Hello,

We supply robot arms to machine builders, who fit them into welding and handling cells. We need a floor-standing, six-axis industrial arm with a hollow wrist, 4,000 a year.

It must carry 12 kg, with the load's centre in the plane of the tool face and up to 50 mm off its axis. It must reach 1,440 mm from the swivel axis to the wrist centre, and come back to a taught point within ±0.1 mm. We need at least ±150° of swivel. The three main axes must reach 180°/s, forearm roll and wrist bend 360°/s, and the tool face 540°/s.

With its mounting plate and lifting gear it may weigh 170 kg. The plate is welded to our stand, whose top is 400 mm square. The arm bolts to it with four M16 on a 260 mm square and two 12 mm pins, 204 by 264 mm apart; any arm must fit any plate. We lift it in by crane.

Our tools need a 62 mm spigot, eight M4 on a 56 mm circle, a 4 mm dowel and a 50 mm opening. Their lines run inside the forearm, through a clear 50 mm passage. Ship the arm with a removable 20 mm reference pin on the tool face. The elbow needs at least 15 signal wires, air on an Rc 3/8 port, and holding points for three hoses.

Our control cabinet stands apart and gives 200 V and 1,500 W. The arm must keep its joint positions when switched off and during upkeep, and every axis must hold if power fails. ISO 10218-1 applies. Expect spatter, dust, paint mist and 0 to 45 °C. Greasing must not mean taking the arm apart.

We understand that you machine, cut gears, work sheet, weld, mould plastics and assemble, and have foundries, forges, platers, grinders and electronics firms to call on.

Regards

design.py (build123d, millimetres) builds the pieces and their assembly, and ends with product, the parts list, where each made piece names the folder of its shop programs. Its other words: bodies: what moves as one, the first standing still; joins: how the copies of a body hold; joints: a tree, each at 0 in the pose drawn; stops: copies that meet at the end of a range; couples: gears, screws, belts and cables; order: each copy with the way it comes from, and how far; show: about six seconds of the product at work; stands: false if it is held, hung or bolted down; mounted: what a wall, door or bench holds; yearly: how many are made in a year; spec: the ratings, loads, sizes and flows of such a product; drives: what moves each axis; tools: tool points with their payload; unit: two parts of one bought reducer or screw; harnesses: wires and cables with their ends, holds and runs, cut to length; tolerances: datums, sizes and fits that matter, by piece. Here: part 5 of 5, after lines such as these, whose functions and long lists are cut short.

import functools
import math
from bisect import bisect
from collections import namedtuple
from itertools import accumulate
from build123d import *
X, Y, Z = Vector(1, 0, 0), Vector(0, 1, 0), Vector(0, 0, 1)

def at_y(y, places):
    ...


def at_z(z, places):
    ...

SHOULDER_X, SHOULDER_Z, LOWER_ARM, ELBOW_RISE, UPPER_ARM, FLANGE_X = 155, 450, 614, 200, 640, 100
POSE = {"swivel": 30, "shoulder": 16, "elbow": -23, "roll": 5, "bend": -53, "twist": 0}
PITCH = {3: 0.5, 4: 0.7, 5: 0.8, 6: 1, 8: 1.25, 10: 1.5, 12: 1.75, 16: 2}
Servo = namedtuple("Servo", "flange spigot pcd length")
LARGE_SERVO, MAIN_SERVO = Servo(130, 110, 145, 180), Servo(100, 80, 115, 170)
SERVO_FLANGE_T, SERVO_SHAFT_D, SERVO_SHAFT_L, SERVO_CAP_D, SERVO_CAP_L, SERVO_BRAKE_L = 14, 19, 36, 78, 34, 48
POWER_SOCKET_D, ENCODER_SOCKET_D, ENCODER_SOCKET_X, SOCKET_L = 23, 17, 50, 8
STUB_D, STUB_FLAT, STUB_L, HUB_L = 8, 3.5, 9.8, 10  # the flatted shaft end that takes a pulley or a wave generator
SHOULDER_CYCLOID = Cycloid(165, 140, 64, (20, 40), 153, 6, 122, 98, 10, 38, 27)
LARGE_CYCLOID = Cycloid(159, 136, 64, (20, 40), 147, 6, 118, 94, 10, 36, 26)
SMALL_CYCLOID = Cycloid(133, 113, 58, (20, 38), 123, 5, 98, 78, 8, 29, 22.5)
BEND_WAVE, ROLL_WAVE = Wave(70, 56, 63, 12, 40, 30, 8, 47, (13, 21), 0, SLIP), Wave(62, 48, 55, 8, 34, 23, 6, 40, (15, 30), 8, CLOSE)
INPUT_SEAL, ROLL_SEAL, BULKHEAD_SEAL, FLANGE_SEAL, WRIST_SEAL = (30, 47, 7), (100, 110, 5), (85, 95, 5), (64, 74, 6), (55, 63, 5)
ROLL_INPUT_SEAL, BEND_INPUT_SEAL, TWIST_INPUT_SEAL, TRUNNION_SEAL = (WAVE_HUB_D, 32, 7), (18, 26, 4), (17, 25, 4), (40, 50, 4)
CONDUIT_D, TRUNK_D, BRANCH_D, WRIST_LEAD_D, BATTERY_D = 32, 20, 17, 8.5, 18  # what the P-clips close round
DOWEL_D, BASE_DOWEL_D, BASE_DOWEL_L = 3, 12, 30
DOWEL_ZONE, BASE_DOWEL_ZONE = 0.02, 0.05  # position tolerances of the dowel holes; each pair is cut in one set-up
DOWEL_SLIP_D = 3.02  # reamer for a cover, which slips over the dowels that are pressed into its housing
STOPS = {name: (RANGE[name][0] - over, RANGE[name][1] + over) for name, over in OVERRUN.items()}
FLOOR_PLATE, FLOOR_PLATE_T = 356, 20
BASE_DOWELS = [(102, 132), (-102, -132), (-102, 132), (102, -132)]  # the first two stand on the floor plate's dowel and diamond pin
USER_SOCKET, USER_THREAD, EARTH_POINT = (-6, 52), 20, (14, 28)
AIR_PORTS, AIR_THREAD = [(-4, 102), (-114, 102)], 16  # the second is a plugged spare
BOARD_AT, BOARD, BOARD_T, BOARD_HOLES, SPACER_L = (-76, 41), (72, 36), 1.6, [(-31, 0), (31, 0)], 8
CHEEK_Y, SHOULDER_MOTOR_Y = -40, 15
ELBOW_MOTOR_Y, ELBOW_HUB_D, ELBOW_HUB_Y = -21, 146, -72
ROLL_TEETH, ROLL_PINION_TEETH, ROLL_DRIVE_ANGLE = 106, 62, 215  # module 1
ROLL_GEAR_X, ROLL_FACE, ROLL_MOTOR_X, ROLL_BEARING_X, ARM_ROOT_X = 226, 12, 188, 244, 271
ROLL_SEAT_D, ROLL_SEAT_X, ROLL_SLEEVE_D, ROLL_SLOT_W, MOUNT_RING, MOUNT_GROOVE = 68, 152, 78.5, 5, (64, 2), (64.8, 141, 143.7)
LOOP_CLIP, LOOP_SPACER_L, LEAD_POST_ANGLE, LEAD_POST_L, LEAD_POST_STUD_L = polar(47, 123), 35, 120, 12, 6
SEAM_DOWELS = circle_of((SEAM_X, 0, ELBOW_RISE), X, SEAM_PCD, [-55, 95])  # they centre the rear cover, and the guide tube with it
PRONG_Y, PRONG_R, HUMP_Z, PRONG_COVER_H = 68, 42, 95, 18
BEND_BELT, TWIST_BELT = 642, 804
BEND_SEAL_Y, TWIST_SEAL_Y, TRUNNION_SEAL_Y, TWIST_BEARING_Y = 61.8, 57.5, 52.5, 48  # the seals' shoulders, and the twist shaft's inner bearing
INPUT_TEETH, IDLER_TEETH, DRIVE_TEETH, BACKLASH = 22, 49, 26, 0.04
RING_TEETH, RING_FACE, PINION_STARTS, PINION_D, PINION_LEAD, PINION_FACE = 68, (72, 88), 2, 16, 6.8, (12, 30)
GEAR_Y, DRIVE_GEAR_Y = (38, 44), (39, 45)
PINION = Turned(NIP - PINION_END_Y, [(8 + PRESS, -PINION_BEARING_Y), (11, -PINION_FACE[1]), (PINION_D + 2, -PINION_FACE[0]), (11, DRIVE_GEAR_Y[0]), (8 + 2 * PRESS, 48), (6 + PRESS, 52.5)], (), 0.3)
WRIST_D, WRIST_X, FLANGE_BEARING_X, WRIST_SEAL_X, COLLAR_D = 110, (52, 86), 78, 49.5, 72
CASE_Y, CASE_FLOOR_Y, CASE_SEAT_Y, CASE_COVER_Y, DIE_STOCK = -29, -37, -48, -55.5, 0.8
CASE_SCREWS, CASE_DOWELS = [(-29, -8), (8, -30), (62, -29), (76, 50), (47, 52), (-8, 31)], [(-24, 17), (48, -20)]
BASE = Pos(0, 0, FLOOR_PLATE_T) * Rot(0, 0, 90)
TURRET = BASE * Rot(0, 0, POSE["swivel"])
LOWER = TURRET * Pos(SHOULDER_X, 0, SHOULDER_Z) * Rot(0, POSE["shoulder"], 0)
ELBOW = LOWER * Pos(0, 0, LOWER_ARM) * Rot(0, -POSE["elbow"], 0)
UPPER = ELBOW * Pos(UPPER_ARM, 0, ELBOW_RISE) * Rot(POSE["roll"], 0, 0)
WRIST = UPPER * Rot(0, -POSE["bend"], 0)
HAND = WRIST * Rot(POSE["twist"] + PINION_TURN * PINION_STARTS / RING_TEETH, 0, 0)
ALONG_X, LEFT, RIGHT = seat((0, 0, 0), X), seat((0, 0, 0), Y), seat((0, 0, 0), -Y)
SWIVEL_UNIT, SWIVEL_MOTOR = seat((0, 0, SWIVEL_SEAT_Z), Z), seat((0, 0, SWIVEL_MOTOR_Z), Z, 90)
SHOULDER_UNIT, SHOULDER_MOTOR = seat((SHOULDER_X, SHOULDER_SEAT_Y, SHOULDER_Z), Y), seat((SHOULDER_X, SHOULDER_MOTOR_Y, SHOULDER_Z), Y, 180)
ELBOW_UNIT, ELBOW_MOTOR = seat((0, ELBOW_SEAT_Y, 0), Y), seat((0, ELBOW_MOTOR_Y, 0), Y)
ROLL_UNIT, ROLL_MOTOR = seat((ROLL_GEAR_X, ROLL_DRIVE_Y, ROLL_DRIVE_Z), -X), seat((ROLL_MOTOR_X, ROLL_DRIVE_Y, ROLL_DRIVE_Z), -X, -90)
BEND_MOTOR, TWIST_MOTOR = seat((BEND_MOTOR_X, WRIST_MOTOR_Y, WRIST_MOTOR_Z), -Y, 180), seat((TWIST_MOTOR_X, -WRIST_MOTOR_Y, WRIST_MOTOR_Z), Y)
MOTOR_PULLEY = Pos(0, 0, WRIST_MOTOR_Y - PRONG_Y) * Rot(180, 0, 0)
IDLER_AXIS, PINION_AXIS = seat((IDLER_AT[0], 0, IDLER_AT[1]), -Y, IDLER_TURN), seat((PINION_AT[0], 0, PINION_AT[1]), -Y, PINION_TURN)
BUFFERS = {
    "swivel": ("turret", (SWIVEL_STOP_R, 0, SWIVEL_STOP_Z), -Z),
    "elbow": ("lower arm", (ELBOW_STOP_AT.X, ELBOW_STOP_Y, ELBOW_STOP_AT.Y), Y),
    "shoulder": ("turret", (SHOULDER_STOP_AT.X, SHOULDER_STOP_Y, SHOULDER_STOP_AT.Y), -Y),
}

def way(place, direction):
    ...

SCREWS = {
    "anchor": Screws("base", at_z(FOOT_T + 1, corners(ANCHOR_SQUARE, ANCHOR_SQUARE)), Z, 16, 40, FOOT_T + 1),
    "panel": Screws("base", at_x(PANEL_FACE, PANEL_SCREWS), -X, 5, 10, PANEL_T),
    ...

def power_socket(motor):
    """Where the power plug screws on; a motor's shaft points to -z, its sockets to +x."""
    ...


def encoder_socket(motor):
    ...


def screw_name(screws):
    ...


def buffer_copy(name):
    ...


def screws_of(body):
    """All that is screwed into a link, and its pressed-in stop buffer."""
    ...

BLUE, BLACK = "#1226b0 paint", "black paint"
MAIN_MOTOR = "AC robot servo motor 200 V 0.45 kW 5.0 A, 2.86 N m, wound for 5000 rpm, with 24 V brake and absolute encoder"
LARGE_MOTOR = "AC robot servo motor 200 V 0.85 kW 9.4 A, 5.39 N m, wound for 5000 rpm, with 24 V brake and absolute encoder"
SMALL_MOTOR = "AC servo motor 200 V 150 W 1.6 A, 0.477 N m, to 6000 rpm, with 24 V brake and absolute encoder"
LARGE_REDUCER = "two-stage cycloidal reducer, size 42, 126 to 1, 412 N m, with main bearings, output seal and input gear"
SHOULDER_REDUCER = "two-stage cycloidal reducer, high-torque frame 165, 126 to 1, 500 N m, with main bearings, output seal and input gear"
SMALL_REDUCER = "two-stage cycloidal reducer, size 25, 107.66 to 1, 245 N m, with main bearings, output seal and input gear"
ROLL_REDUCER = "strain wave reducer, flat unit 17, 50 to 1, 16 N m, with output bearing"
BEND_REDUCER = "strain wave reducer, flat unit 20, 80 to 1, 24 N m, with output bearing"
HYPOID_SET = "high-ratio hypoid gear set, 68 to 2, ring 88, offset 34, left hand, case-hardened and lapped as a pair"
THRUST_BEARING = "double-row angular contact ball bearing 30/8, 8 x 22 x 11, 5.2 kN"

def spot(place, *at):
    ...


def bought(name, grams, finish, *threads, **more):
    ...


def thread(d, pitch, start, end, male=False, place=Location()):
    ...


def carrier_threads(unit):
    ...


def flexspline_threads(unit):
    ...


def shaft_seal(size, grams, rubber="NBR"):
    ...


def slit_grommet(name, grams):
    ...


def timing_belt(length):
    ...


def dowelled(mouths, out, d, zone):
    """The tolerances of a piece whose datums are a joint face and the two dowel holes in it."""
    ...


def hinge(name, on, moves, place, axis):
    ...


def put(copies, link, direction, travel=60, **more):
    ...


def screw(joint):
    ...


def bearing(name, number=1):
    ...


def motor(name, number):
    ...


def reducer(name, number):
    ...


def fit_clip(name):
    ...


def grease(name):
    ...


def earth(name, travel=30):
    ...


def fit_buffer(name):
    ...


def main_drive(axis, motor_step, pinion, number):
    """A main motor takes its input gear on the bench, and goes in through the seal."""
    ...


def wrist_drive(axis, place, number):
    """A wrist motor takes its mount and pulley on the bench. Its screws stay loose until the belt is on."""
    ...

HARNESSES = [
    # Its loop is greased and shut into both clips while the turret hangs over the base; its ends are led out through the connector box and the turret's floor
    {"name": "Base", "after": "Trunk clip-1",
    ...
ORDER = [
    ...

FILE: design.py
    {"group": "lower arm", "steps": [{"put": ["Lower arm-1"]}, fit_buffer("elbow")]}, put("@lower arm", TURRET, -Y), screw("shoulder carrier"),
    *main_drive("shoulder", motor("Shoulder", 1), "Shoulder reducer pinion-1", 2), grease("shoulder in"), grease("shoulder out"),
    {"group": "elbow", "steps": [
        {"put": ["Elbow housing-1"]}, put(reducer("Elbow", 1), ELBOW, -Y), screw("elbow case"), put("Bulkhead seal-1", ELBOW, X), put("Roll gear-1", ELBOW, X), put(bearing("Roll"), ELBOW, X),
        {"group": "roll cap", "steps": [{"put": ["Roll bearing cap-1"]}, put("Roll seal-1", ELBOW, -X)]},
        put("@roll cap", ELBOW, X), screw("roll cap"), put("Roll shaft-1", ELBOW, X)]},
    put("@elbow", ELBOW, Y), screw("elbow carrier"), *main_drive("elbow", motor("Main", 2), "Elbow reducer pinion-1", 3), grease("elbow in"), grease("elbow out"),
    {"group": "wrist", "steps": [
        {"put": ["Wrist body-1"]}, put("Wrist seal-1", WRIST, X),
        {"group": "pinion", "steps": [{"put": ["Hypoid pinion-1"]}, put(bearing("Pinion"), WRIST, Y), put("Key-1", WRIST * PINION_AXIS, X, 20)]},
        put("@pinion", WRIST, Y, 110), put("Pinion drive gear-1", WRIST, -Y), put(bearing("Idler", 3), WRIST, -Y),  # pressed on with the pinion's bare end on the anvil
        put("End screw-7", WRIST, Y), put("Pinion cap-1", WRIST, Y), screw("pinion cap"),
        {"group": "idler", "steps": [{"put": ["Idler gear-1"]}, put(bearing("Idler", 1), WRIST, Y), put(bearing("Idler", 2), WRIST, -Y)]},
        put("@idler", WRIST, -Y), put("Dowel-1, Dowel-2", WRIST, -Y),
        {"group": "gear cover", "steps": [{"put": ["Gear cover-1"]}, put(bearing("Wrist"), WRIST, Y), put("Trunnion seal-1", WRIST, -Y)]}, put("@gear cover", WRIST, -Y), screw("gear cover"),
        {"group": "flange", "steps": [{"put": ["Tool flange-1"]}, put(bearing("Flange"), WRIST, -X), put("Ring shim-1", WRIST, -X), put("Hypoid ring-1", WRIST, -X), screw("ring gear")]},
        put("@flange", WRIST, X),
        {"group": "flange cap", "steps": [{"put": ["Flange bearing cap-1"]}, put("Flange seal-1", WRIST, -X)]}, put("@flange cap", WRIST, X), screw("flange cap"),
        grease("twist in"), grease("twist out"), grease("bend in")]},
    {"group": "upper arm", "steps": [
        {"put": ["Upper arm-1"]}, put("@wrist", WRIST, X, 120),
        put("Bend reducer case-1, Bend reducer flexspline-1", UPPER, Y), screw("bend output"),
        {"group": "bend input", "steps": [
            {"put": ["Bend bearing housing-1"]}, put("Bend input seal-1", UPPER, -Y),
            {"group": "bend shaft", "steps": [{"put": ["Bend input shaft-1"]}, put(bearing("Input", 1), UPPER, Y)]}, put("@bend shaft", UPPER, Y), put("Circlip-1", UPPER, Y),
            put("Bend reducer wave generator-1", UPPER, -Y), put("Bend spacer-1", UPPER, -Y), put(bearing("Tail"), UPPER, -Y), put("End screw-5", UPPER, -Y)]},
        put("@bend input", UPPER, Y), screw("bend reducer"), grease("bend out"), put("Pulley-3", UPPER, Y), put("End screw-3", UPPER, Y),
        {"group": "twist input", "steps": [
            {"put": ["Twist input shaft-1"]}, put(bearing("Input", 2), UPPER, -Y),
            {"group": "trunnion", "steps": [{"put": ["Trunnion-1"]}, put("Twist input seal-1", UPPER, Y)]}, put("@trunnion", UPPER, -Y), put(bearing("Pulley"), UPPER, -Y)]},
        put("@twist input", UPPER, -Y), screw("trunnion"), put("Large pulley-1", UPPER, -Y), put("End screw-4", UPPER, -Y),
        *wrist_drive("bend", UPPER * BEND_MOTOR, 1), *wrist_drive("twist", UPPER * TWIST_MOTOR, 2),
        {"put": ["Bend belt-1"], "in_place": "wound"}, {"put": ["Twist belt-1"], "in_place": "wound"},
        put("Left prong cover-1", UPPER, Y), screw("left cover"), put("Right prong cover-1", UPPER, -Y), screw("right cover")]},
    put("@upper arm", ELBOW, X), screw("roll output"),
    {"group": "roll drive", "steps": [
        motor("Small", 1), put("Roll motor mount-1", ELBOW, X, 120), screw("roll motor"), put("Mount ring-1", ELBOW, X, 80), put("Roll input seal-1", ELBOW, X),
        put("Roll reducer wave generator-1", ELBOW, X), put("End screw-6", ELBOW, X),
        put("Roll reducer case-1, Roll reducer flexspline-1", ELBOW, X), screw("roll reducer"), put("Roll pinion-1", ELBOW, X), screw("roll pinion")]},
    put("@roll drive", ELBOW, -X, 140), put("Clamp ring-1", ELBOW, -X, 80), screw("roll mount"), grease("roll in"), grease("roll out"),
    put("Lead bush-1", ELBOW, -X, 120), {"put": ["Lead post-1"], "path": [list(way(ELBOW, move)) for move in (-X * 20, -Z * 30, -X * 100)]}, put("Clip spacer-1", ELBOW, -X),
    *[step for name in ("loop", "elbow", "arm high", "arm low", "pocket") for step in fit_clip(name)],
    put("Side grommet-1", ELBOW, -Y), put("Mouth grommet-1", TURRET, Z), earth("arm earth"), earth("elbow earth"), earth("fork earth", 80),
    {"group": "panel", "steps": [
        {"put": ["Connector plate-1"]}, put("Signal socket-1, Main socket-1, User socket-1, Air port-1, Air port-2", BASE, -X), screw("main sockets"),
        put("Socket nut-1, Port nut-1, Port nut-2, Spacer-1, Spacer-2", BASE, X), put("Battery board-1", BASE, X), screw("board"), earth("panel earth")]},
    put("@panel", BASE, -X), screw("panel"),
    {"group": "battery", "steps": [{"put": ["Battery cover-1"]}, *fit_clip("battery"), put("Battery-1", BASE, Y)]},
    put("@battery", BASE, -X), screw("battery cover"),
    {"group": "rear cover", "steps": [{"put": ["Rear cover-1"]}, put("User socket-2, Air port-3", ELBOW, Z)]},
    put("Dowel-3, Dowel-4", ELBOW, -X), put("@rear cover", ELBOW, -X, 80), screw("rear cover"), put("Lug plate-1", ELBOW, -X),
    {"group": "guide", "steps": [{"put": ["Bore ring-1"]}, put("Guide tube-1", ELBOW, X)]}, put("@guide", ELBOW, -X, 240), screw("bore ring"),
    put("Connector guard-1", ELBOW, -X), screw("guard"), put("Side cover-1", ELBOW, -Y), screw("side cover"),
    put("Hatch cover-1, Hatch cover-2", UPPER, Z), screw("hatches"), put("Arm cover-1", LOWER, -Y), screw("arm cover"),
    put("Turret cover-1", TURRET, Z), screw("deck cover"), put("Rating plate-1, Blanking plug-1", TURRET, Z), put("Cable hood-1", TURRET, Z), screw("hood"),
    put("Transport bracket-1", TURRET, Z), screw("transport bracket"), put("Pocket lid-1", TURRET, Y), screw("pocket lid"), put("Signal plug-1, Main plug-1", BASE, -X),
    put("Equipment bracket-1", ELBOW, Z), screw("shelf"), put("Hose post-1, Hose post-2, Hose post-3", ELBOW, Z), screw("posts"),
    {"group": "tool", "steps": [{"put": ["Tool plate-1"]}, put("Tool pin-1", WRIST, X), screw("tool pin")]}, put("@tool", WRIST, X), screw("tool plate"),
]
# Seals and dowels are drawn at their nominal sizes, without the oversize that they are sold with
PRESSED = {
    "Floor plate-1": ["Base dowel-1", "Diamond pin-1"], "Swivel motor base-1": ["Input seal-1"], "Turret-1": ["Input seal-2", "Bowl grommet-1", "Mouth grommet-1", buffer_copy("swivel"), buffer_copy("shoulder")],
    "Elbow housing-1": ["Input seal-3", "Bulkhead seal-1", "Dowel-3", "Dowel-4"], "Side cover-1": ["Side grommet-1"],
    "Turret cover-1": ["Blanking plug-1"], "Roll bearing cap-1": ["Roll seal-1"], "Roll shaft-1": ["Roll bearing inner-1"], "Roll gear-1": ["Lead bush-1"],
    "Bend input shaft-1": ["Input bearing inner-1"], "Trunnion-1": ["Pulley bearing outer-1", "Twist input seal-1"], "Twist input shaft-1": ["Input bearing inner-2", "Pulley bearing inner-1"],
    "Wrist body-1": ["Wrist seal-1", "Dowel-1", "Dowel-2", "Idler bearing outer-1"], "Idler gear-1": ["Idler bearing inner-1", "Idler bearing inner-2"],
    "Hypoid pinion-1": ["Pinion bearing inner-1", "Idler bearing inner-3", "Pinion drive gear-1"], "Tool flange-1": ["Flange bearing inner-1"], "Flange bearing cap-1": ["Flange seal-1"],
    "Roll motor mount-1": ["Roll input seal-1"], "Bend bearing housing-1": ["Bend input seal-1"], "Gear cover-1": ["Wrist bearing outer-1", "Trunnion seal-1"], "Lower arm-1": [buffer_copy("elbow")],
}

product = {
    "name": "Six-axis hollow-wrist robot arm, 12 kg, 1440 mm",
    "yearly": 4000,
    "pieces": {
        "Floor plate": {"folder": "floor_plate", "material": "mild steel S235", "finish": "zinc steel"},
        "Base": {"folder": "base", "material": "cast iron", "finish": BLUE},
        "Glide plate": {"folder": "glide_plate", "material": "acetal (POM)", "finish": "white plastic"},
        "Connector plate": {"folder": "connector_plate", "material": "mild steel S235", "finish": "zinc steel"},
        "Battery cover": {"folder": "battery_cover", "material": "mild steel S235", "finish": "blackened steel"},
        "Battery board": {"folder": "battery_board", "material": "FR4", "finish": "green plastic"},
        "Turret": {"folder": "turret", "material": "cast iron", "finish": BLUE},
        "Swivel motor base": {"folder": "swivel_motor_base", "material": "cast iron", "finish": BLUE},
        "Turret cover": {"folder": "turret_cover", "material": "steel DC01", "finish": BLUE},
        "Cable hood": {"folder": "cable_hood", "material": "aluminium A380", "finish": BLUE},
        "Pocket lid": {"folder": "pocket_lid", "material": "steel DC01", "finish": BLUE},
        "Transport bracket": {"folder": "transport_bracket", "material": "mild steel S235", "finish": "#e2ac1e paint"},
        "Lower arm": {"folder": "lower_arm", "material": "ductile iron", "finish": BLUE},
        "Arm cover": {"folder": "arm_cover", "material": "steel DC01", "finish": BLUE},
        "Elbow housing": {"folder": "elbow_housing", "material": "aluminium A356", "finish": BLUE},
        "Rear cover": {"folder": "rear_cover", "material": "aluminium A356", "finish": BLUE},
        "Side cover": {"folder": "side_cover", "material": "aluminium A380", "finish": BLUE},
        "Lug plate": {"folder": "lug_plate", "material": "stainless steel 304", "finish": "stainless steel"},
        "Bore ring": {"folder": "bore_ring", "material": "aluminium 6061-T6", "finish": "aluminium"},
        "Guide tube": {"folder": "guide_tube", "material": "acetal (POM)", "finish": "#141c64 plastic"},
        "Connector guard": {"folder": "connector_guard", "material": "mild steel S235", "finish": "#303236 paint"},
        "Equipment bracket": {"folder": "equipment_bracket", "material": "stainless steel 304", "finish": "stainless steel"},
        "Hose post": {"folder": "hose_post", "material": "aluminium 6061-T6", "finish": "aluminium"},
        "Roll motor mount": {"folder": "roll_motor_mount", "material": "aluminium 6061-T6", "finish": "aluminium"},
        "Clamp ring": {"folder": "clamp_ring", "material": "structural steel S355", "finish": "zinc steel"},
        "Roll pinion": {"folder": "roll_pinion", "material": "alloy steel 42CrMo4", "finish": "steel"},
        "Roll gear": {"folder": "roll_gear", "material": "alloy steel 42CrMo4", "finish": "steel"},
        "Roll shaft": {"folder": "roll_shaft", "material": "steel C45", "finish": "steel"},
        "Roll bearing cap": {"folder": "roll_bearing_cap", "material": "aluminium 6061-T6", "finish": BLUE},
        "Upper arm": {"folder": "upper_arm", "material": "aluminium A356", "finish": BLUE},
        "Left prong cover": {"folder": "left_prong_cover", "material": "aluminium A380", "finish": BLUE},
        "Right prong cover": {"folder": "right_prong_cover", "material": "aluminium A380", "finish": BLUE},
        "Hatch cover": {"folder": "hatch_cover", "material": "steel DC01", "finish": BLUE},
        "Motor mount": {"folder": "motor_mount", "material": "mild steel S235", "finish": "zinc steel"},
        "Bend bearing housing": {"folder": "bend_bearing_housing", "material": "aluminium 6061-T6", "finish": "aluminium"},
        "Bend input shaft": {"folder": "bend_input_shaft", "material": "steel C45", "finish": "steel"},
        "Trunnion": {"folder": "trunnion", "material": "steel C45", "finish": "steel"},

        "Wrist body": {"folder": "wrist_body", "material": "aluminium A356", "finish": BLUE},
        "Gear cover": {"folder": "gear_cover", "material": "aluminium A380", "finish": BLUE},
        "Twist input shaft": {"folder": "twist_input_shaft", "material": "alloy steel 42CrMo4", "finish": "steel"},
        "Idler gear": {"folder": "idler_gear", "material": "alloy steel 42CrMo4", "finish": "steel"},
        "Pinion drive gear": {"folder": "pinion_drive_gear", "material": "alloy steel 42CrMo4", "finish": "steel"},
        "Pinion cap": {"folder": "pinion_cap", "material": "aluminium 6061-T6", "finish": BLUE},
        "Tool flange": {"folder": "tool_flange", "material": "steel C45", "finish": "steel"},
        "Flange bearing cap": {"folder": "flange_bearing_cap", "material": "aluminium 6061-T6", "finish": BLUE},
        "Tool plate": {"folder": "tool_plate", "material": "aluminium 6061-T6", "finish": "aluminium"},
        "Tool pin": {"folder": "tool_pin", "material": "stainless steel 303", "finish": "stainless steel"},
        "Main motor stator": bought(MAIN_MOTOR, 2300, BLACK, thread(POWER_SOCKET_D, 1, 0, SOCKET_L, True, power_socket(MAIN_SERVO))),
        "Main motor brake": bought(MAIN_MOTOR, 950, BLACK),
        "Main motor encoder": bought(MAIN_MOTOR, 250, BLACK, thread(ENCODER_SOCKET_D, 1, 0, SOCKET_L, True, encoder_socket(Servo(0, 0, 0, SERVO_CAP_L)))),
        "Main motor rotor": bought(MAIN_MOTOR, 1000, "steel", thread(5, 0.8, -SERVO_SHAFT_L, 18 - SERVO_SHAFT_L)),
        "Shoulder motor stator": bought(LARGE_MOTOR, 4000, BLACK, thread(POWER_SOCKET_D, 1, 0, SOCKET_L, True, power_socket(LARGE_SERVO))),
        "Shoulder motor brake": bought(LARGE_MOTOR, 1650, BLACK),
        "Shoulder motor encoder": bought(LARGE_MOTOR, 250, BLACK, thread(ENCODER_SOCKET_D, 1, 0, SOCKET_L, True, encoder_socket(Servo(0, 0, 0, SERVO_CAP_L)))),
        "Shoulder motor rotor": bought(LARGE_MOTOR, 1600, "steel", thread(5, 0.8, -SERVO_SHAFT_L, 18 - SERVO_SHAFT_L)),
        "Power plug": bought("circular power plug M23, 6 poles, angled", 70, "#2c3028 paint", thread(POWER_SOCKET_D, 1, 0, SOCKET_L + 1)),
        "Encoder plug": bought("circular signal plug M17, 8 poles", 35, "#2c3028 paint", thread(ENCODER_SOCKET_D, 1, 0, SOCKET_L + 1)),
        "Main reducer case": bought(LARGE_REDUCER, 2400, "grey steel"),
        "Main reducer ring": bought(LARGE_REDUCER, 2, "black rubber", material="rubber NBR"),
        "Main reducer carrier": bought(LARGE_REDUCER, 2500, "steel", *carrier_threads(LARGE_CYCLOID)),
        "Main reducer discs": bought(LARGE_REDUCER, 1250, "ground steel"),
        "Main reducer pinion": bought(LARGE_REDUCER, 250, "ground steel"),
        "Shoulder reducer case": bought(SHOULDER_REDUCER, 2600, "grey steel"),
        "Shoulder reducer ring": bought(SHOULDER_REDUCER, 2, "black rubber", material="rubber NBR"),
        "Shoulder reducer carrier": bought(SHOULDER_REDUCER, 2700, "steel", *carrier_threads(SHOULDER_CYCLOID)),
        "Shoulder reducer discs": bought(SHOULDER_REDUCER, 1400, "ground steel"),
        "Shoulder reducer pinion": bought(SHOULDER_REDUCER, 250, "ground steel"),
        "Elbow reducer case": bought(SMALL_REDUCER, 1500, "grey steel"),
        "Elbow reducer ring": bought(SMALL_REDUCER, 2, "black rubber", material="rubber NBR"),
        "Elbow reducer carrier": bought(SMALL_REDUCER, 1450, "steel", *carrier_threads(SMALL_CYCLOID)),
        "Elbow reducer discs": bought(SMALL_REDUCER, 780, "ground steel"),
        "Elbow reducer pinion": bought(SMALL_REDUCER, 230, "ground steel"),
        "Small motor stator": bought(SMALL_MOTOR, 390, BLACK),
        "Small motor brake": bought(SMALL_MOTOR, 220, BLACK),
        "Small motor encoder": bought(SMALL_MOTOR, 60, BLACK),
        "Small motor rotor": bought(SMALL_MOTOR, 145, "steel", thread(3, 0.5, STUB_L, STUB_L - 8.5, False, MOTOR_PULLEY)),
        "Roll reducer case": bought(ROLL_REDUCER, 200, "steel"),
        "Roll reducer flexspline": bought(ROLL_REDUCER, 88, "steel", *flexspline_threads(ROLL_WAVE)),
        "Roll reducer wave generator": bought(ROLL_REDUCER, 60, "steel"),
        "Bend reducer case": bought(BEND_REDUCER, 250, "steel"),
        "Bend reducer flexspline": bought(BEND_REDUCER, 112, "steel"),
        "Bend reducer wave generator": bought(BEND_REDUCER, 80, "steel"),
        "Hypoid pinion": bought(HYPOID_SET, 76, "ground steel", thread(3, 0.5, PINION.start, PINION.start + 8)),
        "Hypoid ring": bought(HYPOID_SET, 205, "ground steel"),
        "Roll bearing outer": bought("crossed roller bearing 90 x 130 x 16, 45 kN", 370, "ground steel"),
        "Roll bearing inner": bought("crossed roller bearing 90 x 130 x 16, 45 kN", 370, "ground steel"),
        "Flange bearing outer": bought("crossed roller bearing 80 x 96 x 8, 10.5 kN", 55, "ground steel"),
        "Flange bearing inner": bought("crossed roller bearing 80 x 96 x 8, 10.5 kN", 55, "ground steel"),
        "Wrist bearing outer": bought("thin section bearing 35 x 47 x 7, radial, sealed", 14, "ground steel"),
        "Wrist bearing inner": bought("thin section bearing 35 x 47 x 7, radial, sealed", 14, "ground steel"),
        "Input bearing outer": {"bought": "BEARING 6803"},
        "Input bearing inner": {"bought": "BEARING 6803"},
        "Pulley bearing outer": {"bought": "BEARING 6902"},
        "Pulley bearing inner": {"bought": "BEARING 6902"},
        "Idler bearing outer": {"bought": "BEARING 686"},
        "Idler bearing inner": {"bought": "BEARING 686"},
        "Tail bearing outer": {"bought": "BEARING 698"},
        "Tail bearing inner": {"bought": "BEARING 698"},
        "Pinion bearing outer": bought(THRUST_BEARING, 14, "ground steel"),
        "Pinion bearing inner": bought(THRUST_BEARING, 6, "ground steel"),
        "Input seal": shaft_seal(INPUT_SEAL, 14),
        "Roll seal": shaft_seal(ROLL_SEAL, 16),
        "Bulkhead seal": shaft_seal(BULKHEAD_SEAL, 14),
        "Mount ring": {"bought": "ORING {}x{}".format(*MOUNT_RING)},
        "Flange seal": shaft_seal(FLANGE_SEAL, 12),
        "Wrist seal": shaft_seal(WRIST_SEAL, 7),
        "Roll input seal": shaft_seal(ROLL_INPUT_SEAL, 8, "FKM"),
        "Bend input seal": shaft_seal(BEND_INPUT_SEAL, 3, "FKM"),
        "Twist input seal": shaft_seal(TWIST_INPUT_SEAL, 3, "FKM"),
        "Trunnion seal": shaft_seal(TRUNNION_SEAL, 6),
        "Pulley": bought("timing pulley 3M, 40 teeth, 6 mm belt, flatted bore 8", 26, "aluminium", material="aluminium 6061"),
        "Large pulley": bought("timing pulley 3M, 50 teeth, 6 mm belt, flatted bore 8", 42, "aluminium", material="aluminium 6061"),
        "Bend belt": timing_belt(BEND_BELT),
        "Twist belt": timing_belt(TWIST_BELT),
        "End screw": bought("button head screw M3 x 7 with a captive washer", 1.3, "black steel", thread(3, 0.5, 0, -7, True)),
        "Circlip": bought("bore circlip DIN 472 26 x 1.2", 2, "black steel", material="spring steel", flexible=True),
        "Key": bought("parallel key DIN 6885 A 2 x 2 x 8", 0.3, "steel"),
        "Ring shim": bought("precision shim ring 80 x 85 x 0.3", 1.5, "steel"),
        "Bend spacer": bought("steel spacer sleeve 8.1 x 11 x 2", 0.7, "steel"),
        "Dowel": {"bought": "ISO2338 3x10"},
        "Base dowel": {"bought": "ISO2338 12x30"},
        "Diamond pin": bought("hardened and ground diamond locating pin 12 x 30 with collar, shank r6, head e7", 22, "ground steel"),
        "Stop buffer": bought("hardened and ground steel stop pin 24 s6 x 54, vented, with an M8 pulling thread and a polyurethane tyre 34 x 20", 198, BLUE),
        "Glide tape": bought("self-adhesive UHMW-PE glide tape 135 x 0.5, 530 long", 34, "white plastic", material="UHMW-PE", flexible=True),
        "Lead bush": bought(f"slit oval rubber cable bush 12 x 20 x 12, bore {WRIST_LEAD_D}", 2, "black rubber", material="rubber NBR"),
        "Lead post": bought(f"stand-off harness clamp for a bundle of {WRIST_LEAD_D} mm, {LEAD_POST_L} high, M4 stud", 7, "zinc steel", thread(4, PITCH[4], 0, -LEAD_POST_STUD_L, True)),
        "Anchor washer": {"bought": "ISO7089 M16"},
        "Main socket": bought("heavy-duty bulkhead socket, size 10 B, 42 pins and leading earth, with latch and coding pins", 190, "#8c9094 paint"),
        "Main plug": bought("heavy-duty high hood plug, size 10 B, 42 female contacts and leading earth, coded, with gland", 260, "#c4c6ca paint"),
        "Signal socket": bought("heavy-duty bulkhead socket, size 10 B, 42 female contacts, with latch and coding pins", 190, "#8c9094 paint"),
        "Signal plug": bought("heavy-duty low hood plug, size 10 B, 42 pins, coded, with gland", 220, "#c4c6ca paint"),
        "User socket": bought("circular panel socket M20, 19 poles, with cap", 45, BLACK, thread(USER_THREAD, 1.5, 0, -12, True)),
        "Air port": bought("bulkhead air fitting M16 x 1.5, from a plugged Rc 3/8 port to 8 mm tube", 60, "brass", thread(AIR_THREAD, 1.5, 0, -12, True), material="brass"),
        "Socket nut": bought("panel nut M20 x 1.5", 6, "zinc steel", thread(USER_THREAD, 1.5, 0, 4)),
        "Port nut": bought("panel nut M16 x 1.5", 5, "brass", thread(AIR_THREAD, 1.5, 0, 4)),
        "Earth screw": bought("earth screw M4 x 6 with a captive toothed lock washer", 1.8, "brass", thread(4, 0.7, 0, -5.5, True)),
        "Rating plate": bought("self-adhesive rating plate 84 x 36", 4, "aluminium", material="aluminium 1050"),
        "Blanking plug": bought("rubber blanking plug 20", 2, BLUE, material="rubber NBR"),
        "Clip spacer": bought(f"hexagon standoff M5 x {LOOP_SPACER_L}, male and female", 12, "zinc steel", thread(5, PITCH[5], 0, -8, True), thread(5, PITCH[5], LOOP_SPACER_L, LOOP_SPACER_L - 10)),
        "Spacer": bought("hexagon standoff M3 x 8, male and female", 1.6, "brass", thread(3, 0.5, 0, -4, True), thread(3, 0.5, SPACER_L, 2)),
        "Battery": bought("primary lithium cell ER18505, 3.6 V 4 Ah, with leads", 32, "#5a3c8c plastic"),
        "Bowl grommet": slit_grommet("bowl", 4),
        "Mouth grommet": slit_grommet("mouth", 13),
        "Side grommet": slit_grommet("side", 5),
        "Conduit clip": bought(f"cushioned harness clamp for a bundle of {CONDUIT_D} mm, one M5 hole", 9, "zinc steel"),
        "Trunk clip": bought(f"cushioned harness clamp for a bundle of {TRUNK_D} mm, one M5 hole", 9, "zinc steel"),
        "Branch clip": bought(f"cushioned harness clamp for a bundle of {BRANCH_D} mm, one M5 hole", 9, "zinc steel"),
        "Lead clip": bought(f"cushioned harness clamp for a bundle of {WRIST_LEAD_D} mm, one M5 hole", 9, "zinc steel"),
        "Battery clip": bought(f"cushioned harness clamp for a bundle of {BATTERY_D} mm, one M4 hole", 9, "zinc steel"),
        "Grease plug": bought("taper screw plug DIN906 M8x1, steel, hexagon socket 4", 3, "zinc steel", thread(8, 1, 0, -8, True)),
        "Small grease plug": bought("taper screw plug M6x1, steel, hexagon socket 3", 1.2, "zinc steel", thread(6, 1, 0, -6, True)),
        "Drain plug": bought("taper screw plug DIN906 M10x1, steel, hexagon socket 5", 4, "zinc steel", thread(10, 1, 0, -8, True)),
        **{screw_name(s): {"bought": f"ISO4762 M{s.d}x{s.length}"} if s.head == "cap" else {"bought": f"ISO7380 M{s.d}x{s.length}", "finish": BLUE} for s in SCREWS.values()},
    },
    "bodies": {
        "base": ["Floor plate-1", "Base-1", "Glide plate-1", "Glide tape-1", "Connector plate-1", "Battery cover-1", "Battery board-1", "Main reducer carrier-1", "Main reducer discs-1",
            "Base dowel-1", "Diamond pin-1", "Anchor washer-1", "Anchor washer-2", "Anchor washer-3", "Anchor washer-4", "Signal socket-1", "Main socket-1", "Signal plug-1", "Main plug-1",
            "User socket-1", "Air port-1", "Air port-2", "Socket nut-1", "Port nut-1", "Port nut-2", "Spacer-1", "Spacer-2", "Battery-1",
            "Trunk clip-1", "Battery clip-1", *screws_of("base")],
        "turret": ["Turret-1", "Swivel motor base-1", "Turret cover-1", "Cable hood-1", "Pocket lid-1", "Transport bracket-1", "Main motor stator-1", "Main motor brake-1",
            "Main motor encoder-1", "Shoulder motor stator-1", "Shoulder motor brake-1", "Shoulder motor encoder-1", "Power plug-1", "Power plug-2",
            "Encoder plug-1", "Encoder plug-2", "Main reducer case-1", "Shoulder reducer case-1", "Main reducer ring-1", "Shoulder reducer ring-1", "Input seal-1",
            "Input seal-2", "Rating plate-1", "Blanking plug-1", "Conduit clip-1", "Trunk clip-2", "Bowl grommet-1", "Mouth grommet-1", *screws_of("turret")],
        "lower arm": ["Lower arm-1", "Arm cover-1", "Shoulder reducer carrier-1", "Shoulder reducer discs-1", "Elbow reducer carrier-1", "Elbow reducer discs-1",
            "Conduit clip-2", "Branch clip-1", *screws_of("lower arm")],
        "elbow": ["Elbow housing-1", "Rear cover-1", "Side cover-1", "Lug plate-1", "Bore ring-1", "Guide tube-1", "Connector guard-1", "Equipment bracket-1",
            "Hose post-1", "Hose post-2", "Hose post-3", "Roll motor mount-1", "Mount ring-1", "Roll bearing cap-1", "Main motor stator-2", "Main motor brake-2",
            "Main motor encoder-2", "Power plug-3", "Encoder plug-3", "Elbow reducer case-1", "Elbow reducer ring-1", "Small motor stator-1",
            "Small motor brake-1", "Small motor encoder-1", "Roll reducer case-1", "Roll bearing outer-1", "Input seal-3", "Roll seal-1", "Bulkhead seal-1", "User socket-2",
            "Roll input seal-1", "Clamp ring-1", "Dowel-3", "Dowel-4", "Air port-3", "Branch clip-2", "Side grommet-1", "Lead clip-1", "Clip spacer-1", *screws_of("elbow")],
        "roll pinion": ["Roll pinion-1", "Roll reducer flexspline-1", *screws_of("roll pinion")],
        "upper arm": ["Roll gear-1", "Roll shaft-1", "Upper arm-1", "Left prong cover-1", "Right prong cover-1", "Hatch cover-1", "Hatch cover-2",
            "Motor mount-1", "Motor mount-2", "Bend bearing housing-1", "Trunnion-1", "Small motor stator-2", "Small motor stator-3", "Small motor brake-2",
            "Small motor brake-3", "Small motor encoder-2", "Small motor encoder-3", "Bend reducer case-1", "Roll bearing inner-1", "Wrist bearing inner-1",
            "Input bearing outer-1", "Input bearing outer-2", "Pulley bearing outer-1", "Bend belt-1", "Twist belt-1", "Circlip-1", "Lead bush-1", "Lead post-1",
            "Bend input seal-1", "Twist input seal-1", *screws_of("upper arm")],
        "bend input": ["Bend input shaft-1", "Bend reducer wave generator-1", "Input bearing inner-1", "Bend spacer-1", "Tail bearing inner-1", "Pulley-3", "End screw-3", "End screw-5"],
        "wrist": ["Wrist body-1", "Gear cover-1", "Pinion cap-1", "Flange bearing cap-1", "Bend reducer flexspline-1", "Tail bearing outer-1", "Flange bearing outer-1",
            "Wrist bearing outer-1", "Idler bearing outer-1", "Idler bearing outer-2", "Idler bearing outer-3", "Pinion bearing outer-1", "Flange seal-1",
            "Wrist seal-1", "Trunnion seal-1", "Dowel-1", "Dowel-2", *screws_of("wrist")],
        "twist input": ["Twist input shaft-1", "Input bearing inner-2", "Pulley bearing inner-1", "Large pulley-1", "End screw-4"],
        "idler": ["Idler gear-1", "Idler bearing inner-1", "Idler bearing inner-2"],
        "pinion": ["Pinion drive gear-1", "Hypoid pinion-1", "Pinion bearing inner-1", "Idler bearing inner-3", "End screw-7", "Key-1"],
        "flange": ["Hypoid ring-1", "Ring shim-1", "Tool flange-1", "Tool plate-1", "Tool pin-1", "Flange bearing inner-1", *screws_of("flange")],
        "swivel rotor": ["Main motor rotor-1", "Main reducer pinion-1", *screws_of("swivel rotor")],
        "elbow rotor": ["Main motor rotor-2", "Elbow reducer pinion-1", *screws_of("elbow rotor")],
        "shoulder rotor": ["Shoulder motor rotor-1", "Shoulder reducer pinion-1", *screws_of("shoulder rotor")],
        "roll rotor": ["Small motor rotor-1", "Roll reducer wave generator-1", "End screw-6"],
        "bend rotor": ["Small motor rotor-2", "Pulley-1", "End screw-1"],
        "twist rotor": ["Small motor rotor-3", "Pulley-2", "End screw-2"],
    },
    "joins": [*[[part, host, "press"] for host, parts in PRESSED.items() for part in parts], ["Guide tube-1", "Bore ring-1", "press"], ["Battery clip-1", "Battery-1", "clamp"],
              ["Rating plate-1", "Turret cover-1", "glue"], ["Glide tape-1", "Base-1", "glue"],
              ["Main plug-1", "Main socket-1", "snap"], ["Signal plug-1", "Signal socket-1", "snap"]],  # a lever is swung over the plug's pegs
    "joints": [
        hinge("swivel", "base", "turret", TURRET * SWIVEL_UNIT * Pos(0, 0, 30), Z),
        hinge("shoulder", "turret", "lower arm", LOWER * Pos(0, CHEEK_Y, 0), Y),
        hinge("elbow", "lower arm", "elbow", ELBOW * Pos(0, ELBOW_HUB_Y, 0), -Y),
        hinge("roll", "elbow", "upper arm", ELBOW * Pos(ROLL_BEARING_X + 8, 0, ELBOW_RISE), X),
        hinge("bend", "upper arm", "wrist", WRIST, -Y),
        hinge("twist", "wrist", "flange", WRIST * Pos(FLANGE_BEARING_X + 4, 0, 0), X),
        hinge("swivel rotor", "turret", "swivel rotor", TURRET * SWIVEL_MOTOR, Z),
        hinge("shoulder rotor", "turret", "shoulder rotor", TURRET * SHOULDER_MOTOR, Z),
        hinge("elbow rotor", "elbow", "elbow rotor", ELBOW * ELBOW_MOTOR, Z),
        hinge("roll pinion", "elbow", "roll pinion", ELBOW * ROLL_UNIT, -Z),
        hinge("roll rotor", "elbow", "roll rotor", ELBOW * ROLL_MOTOR, -Z),
        hinge("bend input", "upper arm", "bend input", UPPER * Pos(0, PRONG_Y - 2, 0), -Y),
        hinge("bend rotor", "upper arm", "bend rotor", UPPER * BEND_MOTOR, Z),
        hinge("pinion", "wrist", "pinion", WRIST * PINION_AXIS, Z),
        hinge("idler", "wrist", "idler", WRIST * IDLER_AXIS * Pos(0, 0, GEAR_Y[0]), Z),
        hinge("twist input", "wrist", "twist input", WRIST * RIGHT * Pos(0, 0, TWIST_BEARING_Y), Z),  # its bearings are in the upper arm's trunnion, on the bend axis
        hinge("twist rotor", "upper arm", "twist rotor", UPPER * TWIST_MOTOR, -Z),
    ],
    "stops": [{"joint": name, "at": stop - POSE[name], "between": [buffer_copy(name), meets]} for name, meets in zip(BUFFERS, ("Base-1", "Elbow housing-1", "Lower arm-1")) for stop in STOPS[name]],
    "couples": [
        {"follows": "swivel rotor", "drive": "swivel", "ratio": -126, "between": ["Main reducer pinion-1", "Main reducer discs-1"], "unit": True},
        {"follows": "shoulder rotor", "drive": "shoulder", "ratio": 126, "between": ["Shoulder reducer pinion-1", "Shoulder reducer discs-1"], "unit": True},
        {"follows": "elbow rotor", "drive": "elbow", "ratio": 107.66, "between": ["Elbow reducer pinion-1", "Elbow reducer discs-1"], "unit": True},
        {"follows": "roll pinion", "drive": "roll", "ratio": -ROLL_TEETH / ROLL_PINION_TEETH, "between": ["Roll pinion-1", "Roll gear-1"]},
        {"follows": "roll rotor", "drive": "roll pinion", "ratio": -50, "between": ["Roll reducer wave generator-1", "Roll reducer flexspline-1"], "unit": True},
        {"follows": "bend input", "drive": "bend", "ratio": -80, "between": ["Bend reducer wave generator-1", "Bend reducer flexspline-1"], "unit": True},
        {"follows": "bend rotor", "drive": "bend input", "between": ["Pulley-1", "Pulley-3"], "belt": "Bend belt-1"},
        {"follows": "pinion", "drive": "twist", "ratio": RING_TEETH / PINION_STARTS, "between": ["Hypoid pinion-1", "Hypoid ring-1"], "starts": PINION_STARTS},
        {"follows": "idler", "drive": "pinion", "ratio": -DRIVE_TEETH / IDLER_TEETH, "between": ["Idler gear-1", "Pinion drive gear-1"]},
        {"follows": "twist input", "drive": "idler", "ratio": -IDLER_TEETH / INPUT_TEETH, "between": ["Twist input shaft-1", "Idler gear-1"]},
        {"follows": "twist rotor", "drive": "twist input", "between": ["Pulley-2", "Large pulley-1"], "belt": "Twist belt-1"},  # the motor also makes up 1.25 x the bend angle
    ],
    # Rated is the lesser of motor x ratio x efficiency (0.8 cycloidal, 0.68 strain wave, 0.96 belt, 0.67 for the hypoid train) and the reducer's rating.
    # An input seal takes 0.03 N m of a wrist motor's 0.477: that leaves 23.3 N m at the bend, 12.0 at the twist, and 26.0 at the roll, whose two large seals take 2.
    # At full stretch with 12 kg the shoulder holds 491 N m; its motor gives 540 without end, and its reducer 500 as a mean over 6000 hours.
    # At top speed the main motors run at 4620, 4200 and 3950 rpm; their winding of 0.57 N m an amp induces 160 V at 4620 rpm.
    # The wrist motors run at 5840, 5470 and 5110 rpm.
    "drives": [
        {"joint": "swivel", "by": ["Main motor stator-1", "Main motor rotor-1"], "rated": 288, "peak": 900, "speed": 220, "brake": True},
        {"joint": "shoulder", "by": ["Shoulder motor stator-1", "Shoulder motor rotor-1"], "rated": 500, "peak": 1250, "speed": 200, "brake": True},
        {"joint": "elbow", "by": ["Main motor stator-2", "Main motor rotor-2"], "rated": 245, "peak": 612, "speed": 220, "brake": True},
        {"joint": "roll", "by": ["Small motor stator-1", "Small motor rotor-1"], "rated": 22, "peak": 55, "speed": 410, "brake": True},
        {"joint": "bend", "by": ["Small motor stator-2", "Small motor rotor-2"], "rated": 22, "peak": 51, "speed": 410, "brake": True},
        {"joint": "twist", "by": ["Small motor stator-3", "Small motor rotor-3"], "rated": 10, "peak": 30, "speed": 610, "brake": True, "with": "bend"},
    ],
    "tools": [{"on": "Tool flange-1", "at": spot(HAND, FLANGE_X, 0, 0), "payload_kg": 12}],
    "tolerances": {
        "Floor plate": dowelled(at_z(FLOOR_PLATE_T, BASE_DOWELS[:2]), Z, BASE_DOWEL_D, BASE_DOWEL_ZONE), "Base": dowelled(at_z(0, BASE_DOWELS[:2]), -Z, BASE_DOWEL_D, BASE_DOWEL_ZONE),
        "Elbow housing": dowelled(SEAM_DOWELS, -X, DOWEL_D, DOWEL_ZONE), "Rear cover": dowelled(SEAM_DOWELS, X, DOWEL_SLIP_D, DOWEL_ZONE),
        "Wrist body": dowelled(at_y(CASE_SEAT_Y, CASE_DOWELS), -Y, DOWEL_D, DOWEL_ZONE), "Gear cover": dowelled(at_y(CASE_SEAT_Y, CASE_DOWELS), Y, DOWEL_SLIP_D, DOWEL_ZONE),
    },
    "harnesses": HARNESSES,
    "order": ORDER,
    "show": [
        {"move": {"swivel": 35, "shoulder": 22, "elbow": 18, "roll": 50, "bend": 15, "twist": 110}, "seconds": 1.5},
        {"move": {"swivel": -30, "shoulder": 8, "elbow": 2, "roll": 0, "bend": -15, "twist": 0}, "seconds": 1.2},
        {"move": {"swivel": -95, "shoulder": 22, "elbow": 18, "roll": -55, "bend": 15, "twist": -110}, "seconds": 1.2},
        {"move": {"swivel": -45, "shoulder": -30, "elbow": 25, "roll": 0, "bend": 100, "twist": 0}, "seconds": 1.4},
        {"move": {"swivel": 0, "shoulder": 0, "elbow": 0, "roll": 0, "bend": 0, "twist": 0}, "seconds": 1.2},
    ],
    "stands": False,
    "mounted": ["Floor plate-1"],  # the user welds it to a stand, which is left out
    "spec": {"grams": 154000, "volts": 200, "watts": 1500, "mates": [["Tool flange-1", "PCD 56"], ["Base-1", "holes 260"]], "loads": [{"on": "Tool flange-1", "newtons": 118, "way": [0, 0, -1]}]},
}
